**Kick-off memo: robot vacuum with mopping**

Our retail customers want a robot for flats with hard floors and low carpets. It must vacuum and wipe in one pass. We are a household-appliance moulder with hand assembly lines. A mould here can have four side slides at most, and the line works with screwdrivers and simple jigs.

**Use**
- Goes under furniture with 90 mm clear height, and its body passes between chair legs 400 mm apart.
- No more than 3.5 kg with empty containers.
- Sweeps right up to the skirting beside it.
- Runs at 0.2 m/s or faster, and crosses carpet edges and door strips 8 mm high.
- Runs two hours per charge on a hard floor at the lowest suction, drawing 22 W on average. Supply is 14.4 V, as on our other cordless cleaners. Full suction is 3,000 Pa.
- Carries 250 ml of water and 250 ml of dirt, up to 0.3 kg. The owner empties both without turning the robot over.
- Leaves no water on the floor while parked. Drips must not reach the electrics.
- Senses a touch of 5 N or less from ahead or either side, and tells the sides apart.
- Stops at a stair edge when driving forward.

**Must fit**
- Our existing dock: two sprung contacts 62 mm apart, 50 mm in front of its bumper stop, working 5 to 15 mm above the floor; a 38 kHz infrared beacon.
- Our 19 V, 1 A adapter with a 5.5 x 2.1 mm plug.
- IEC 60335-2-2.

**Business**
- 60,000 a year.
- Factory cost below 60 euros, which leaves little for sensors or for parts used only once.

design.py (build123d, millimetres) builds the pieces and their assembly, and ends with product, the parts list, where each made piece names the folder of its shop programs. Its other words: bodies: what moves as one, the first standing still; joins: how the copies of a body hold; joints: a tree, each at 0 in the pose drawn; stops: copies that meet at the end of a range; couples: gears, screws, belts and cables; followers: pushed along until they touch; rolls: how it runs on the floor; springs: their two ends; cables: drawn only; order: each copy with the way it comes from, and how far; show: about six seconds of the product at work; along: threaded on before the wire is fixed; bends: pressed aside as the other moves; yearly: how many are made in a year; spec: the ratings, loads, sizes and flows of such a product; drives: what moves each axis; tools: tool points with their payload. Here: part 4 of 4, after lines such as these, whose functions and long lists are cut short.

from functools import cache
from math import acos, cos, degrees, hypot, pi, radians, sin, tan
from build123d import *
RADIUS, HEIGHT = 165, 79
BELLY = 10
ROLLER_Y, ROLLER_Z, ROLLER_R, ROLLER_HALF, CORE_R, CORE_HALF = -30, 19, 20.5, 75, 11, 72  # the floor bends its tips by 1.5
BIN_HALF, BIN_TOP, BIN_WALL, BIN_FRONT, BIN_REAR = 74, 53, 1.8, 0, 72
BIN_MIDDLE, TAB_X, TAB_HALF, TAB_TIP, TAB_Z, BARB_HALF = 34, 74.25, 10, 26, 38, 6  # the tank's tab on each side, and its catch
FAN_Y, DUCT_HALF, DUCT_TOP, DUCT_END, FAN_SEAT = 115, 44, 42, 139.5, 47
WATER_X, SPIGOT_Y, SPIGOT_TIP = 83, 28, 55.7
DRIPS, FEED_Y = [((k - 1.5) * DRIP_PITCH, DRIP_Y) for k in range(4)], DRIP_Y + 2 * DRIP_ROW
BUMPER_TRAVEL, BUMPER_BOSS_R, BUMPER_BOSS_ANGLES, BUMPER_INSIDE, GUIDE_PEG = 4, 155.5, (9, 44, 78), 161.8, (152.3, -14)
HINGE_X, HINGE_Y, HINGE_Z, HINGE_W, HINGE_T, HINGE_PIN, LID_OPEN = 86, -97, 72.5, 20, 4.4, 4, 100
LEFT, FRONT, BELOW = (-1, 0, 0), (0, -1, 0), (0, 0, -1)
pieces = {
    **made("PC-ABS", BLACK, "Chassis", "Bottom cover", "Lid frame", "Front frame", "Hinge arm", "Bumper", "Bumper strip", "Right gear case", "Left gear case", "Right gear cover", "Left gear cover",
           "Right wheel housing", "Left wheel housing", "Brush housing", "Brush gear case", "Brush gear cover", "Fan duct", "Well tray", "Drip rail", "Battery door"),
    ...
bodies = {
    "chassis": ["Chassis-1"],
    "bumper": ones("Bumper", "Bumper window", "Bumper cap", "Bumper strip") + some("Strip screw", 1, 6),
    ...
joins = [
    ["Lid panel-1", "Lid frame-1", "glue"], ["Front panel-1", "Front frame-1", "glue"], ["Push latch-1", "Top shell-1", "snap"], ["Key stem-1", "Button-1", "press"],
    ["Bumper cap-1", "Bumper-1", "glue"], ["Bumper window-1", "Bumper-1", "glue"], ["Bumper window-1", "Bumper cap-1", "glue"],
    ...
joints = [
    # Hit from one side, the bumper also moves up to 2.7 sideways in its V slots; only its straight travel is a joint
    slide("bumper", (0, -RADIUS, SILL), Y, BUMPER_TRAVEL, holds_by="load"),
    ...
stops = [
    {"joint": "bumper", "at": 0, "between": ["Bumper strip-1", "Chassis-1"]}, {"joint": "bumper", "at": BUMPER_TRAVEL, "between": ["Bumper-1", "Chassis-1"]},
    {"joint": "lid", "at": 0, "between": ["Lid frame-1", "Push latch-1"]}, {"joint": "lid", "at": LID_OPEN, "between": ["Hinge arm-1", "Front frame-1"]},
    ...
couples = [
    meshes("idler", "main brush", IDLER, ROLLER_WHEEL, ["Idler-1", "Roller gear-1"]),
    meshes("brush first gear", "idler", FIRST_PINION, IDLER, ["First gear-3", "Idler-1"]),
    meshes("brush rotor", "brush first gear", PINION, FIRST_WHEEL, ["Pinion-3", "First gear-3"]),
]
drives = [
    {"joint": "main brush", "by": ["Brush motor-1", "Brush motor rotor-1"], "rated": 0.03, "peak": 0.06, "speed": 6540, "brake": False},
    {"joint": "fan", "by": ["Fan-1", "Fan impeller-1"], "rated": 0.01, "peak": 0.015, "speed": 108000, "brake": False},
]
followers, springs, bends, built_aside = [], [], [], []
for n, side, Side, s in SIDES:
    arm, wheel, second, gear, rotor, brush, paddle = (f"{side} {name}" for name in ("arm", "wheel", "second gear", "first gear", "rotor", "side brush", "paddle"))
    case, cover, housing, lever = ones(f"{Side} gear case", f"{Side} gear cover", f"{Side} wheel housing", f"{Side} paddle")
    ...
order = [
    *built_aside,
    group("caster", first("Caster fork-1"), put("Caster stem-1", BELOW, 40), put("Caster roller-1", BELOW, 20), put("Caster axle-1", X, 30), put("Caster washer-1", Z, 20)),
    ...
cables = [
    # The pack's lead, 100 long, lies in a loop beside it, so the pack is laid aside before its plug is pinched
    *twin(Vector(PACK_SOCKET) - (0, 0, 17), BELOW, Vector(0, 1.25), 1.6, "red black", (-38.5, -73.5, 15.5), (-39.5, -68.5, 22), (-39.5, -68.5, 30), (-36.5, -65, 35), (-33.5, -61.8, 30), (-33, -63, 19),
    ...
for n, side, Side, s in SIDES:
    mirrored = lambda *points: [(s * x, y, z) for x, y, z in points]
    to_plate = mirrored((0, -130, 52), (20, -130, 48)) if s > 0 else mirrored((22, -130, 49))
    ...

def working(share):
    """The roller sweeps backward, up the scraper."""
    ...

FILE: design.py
product = {
    "name": "Robot vacuum and mop",
    "yearly": 60000,
    "pieces": pieces, "bodies": bodies, "joins": joins, "joints": joints, "stops": stops, "couples": couples, "followers": followers,
    "springs": springs, "bends": bends, "drives": drives, "order": order,
    "cables": cables,
    "rolls": {"along": list(FRONT), "wheels": [["right wheel", "Tyre-1"], ["left wheel", "Tyre-2"], ["caster roller", "Caster roller-1"]]},
    "tools": [{"on": "Dust box-1", "at": [0, BIN_MIDDLE, BIN_TOP], "payload_kg": 0.3}],
    "show": [
        {"move": {"button": 0.3}, "seconds": 0.2},
        {"move": {"button": 0, "roll": 300, "flap": 60, **working(0.6)}, "seconds": 2, "steady": True},
        {"move": {"bumper": BUMPER_TRAVEL}, "seconds": 0.2},
        {"move": {"bumper": 0, "caster": 180}, "seconds": 0.3},
        {"move": {"roll": 150, **working(1)}, "seconds": 1.1, "steady": True},
        {"move": {"flap": 0, "lid": LID_OPEN}, "seconds": 1},
        {"move": {"handle": 90}, "seconds": 0.5},
        {"move": {"container": 70}, "seconds": 1},
    ],
    "spec": {
        "size": [2 * RADIUS, None, HEIGHT], "grams": 3000, "volts": 14.4, "watts": 22, "run_hours": 2,  # on a hard floor, at the lowest suction
        "flows": [
            {"of": "air", "bar": 0.03, "in": [0, ROLLER_Y + ROLLER_R + 0.5, 12.5], "out": [-44, FAN_Y + 26, 52], "open": {"flap": 70}, "bore": 6},
            *[{"of": "water", "bar": 0.1, "in": [WATER_X, SPIGOT_Y, SPIGOT_TIP - 0.7], "out": [x, y, BELLY - 1.3], "bore": 0.8} for x, y in DRIPS],
        ],
    },
}
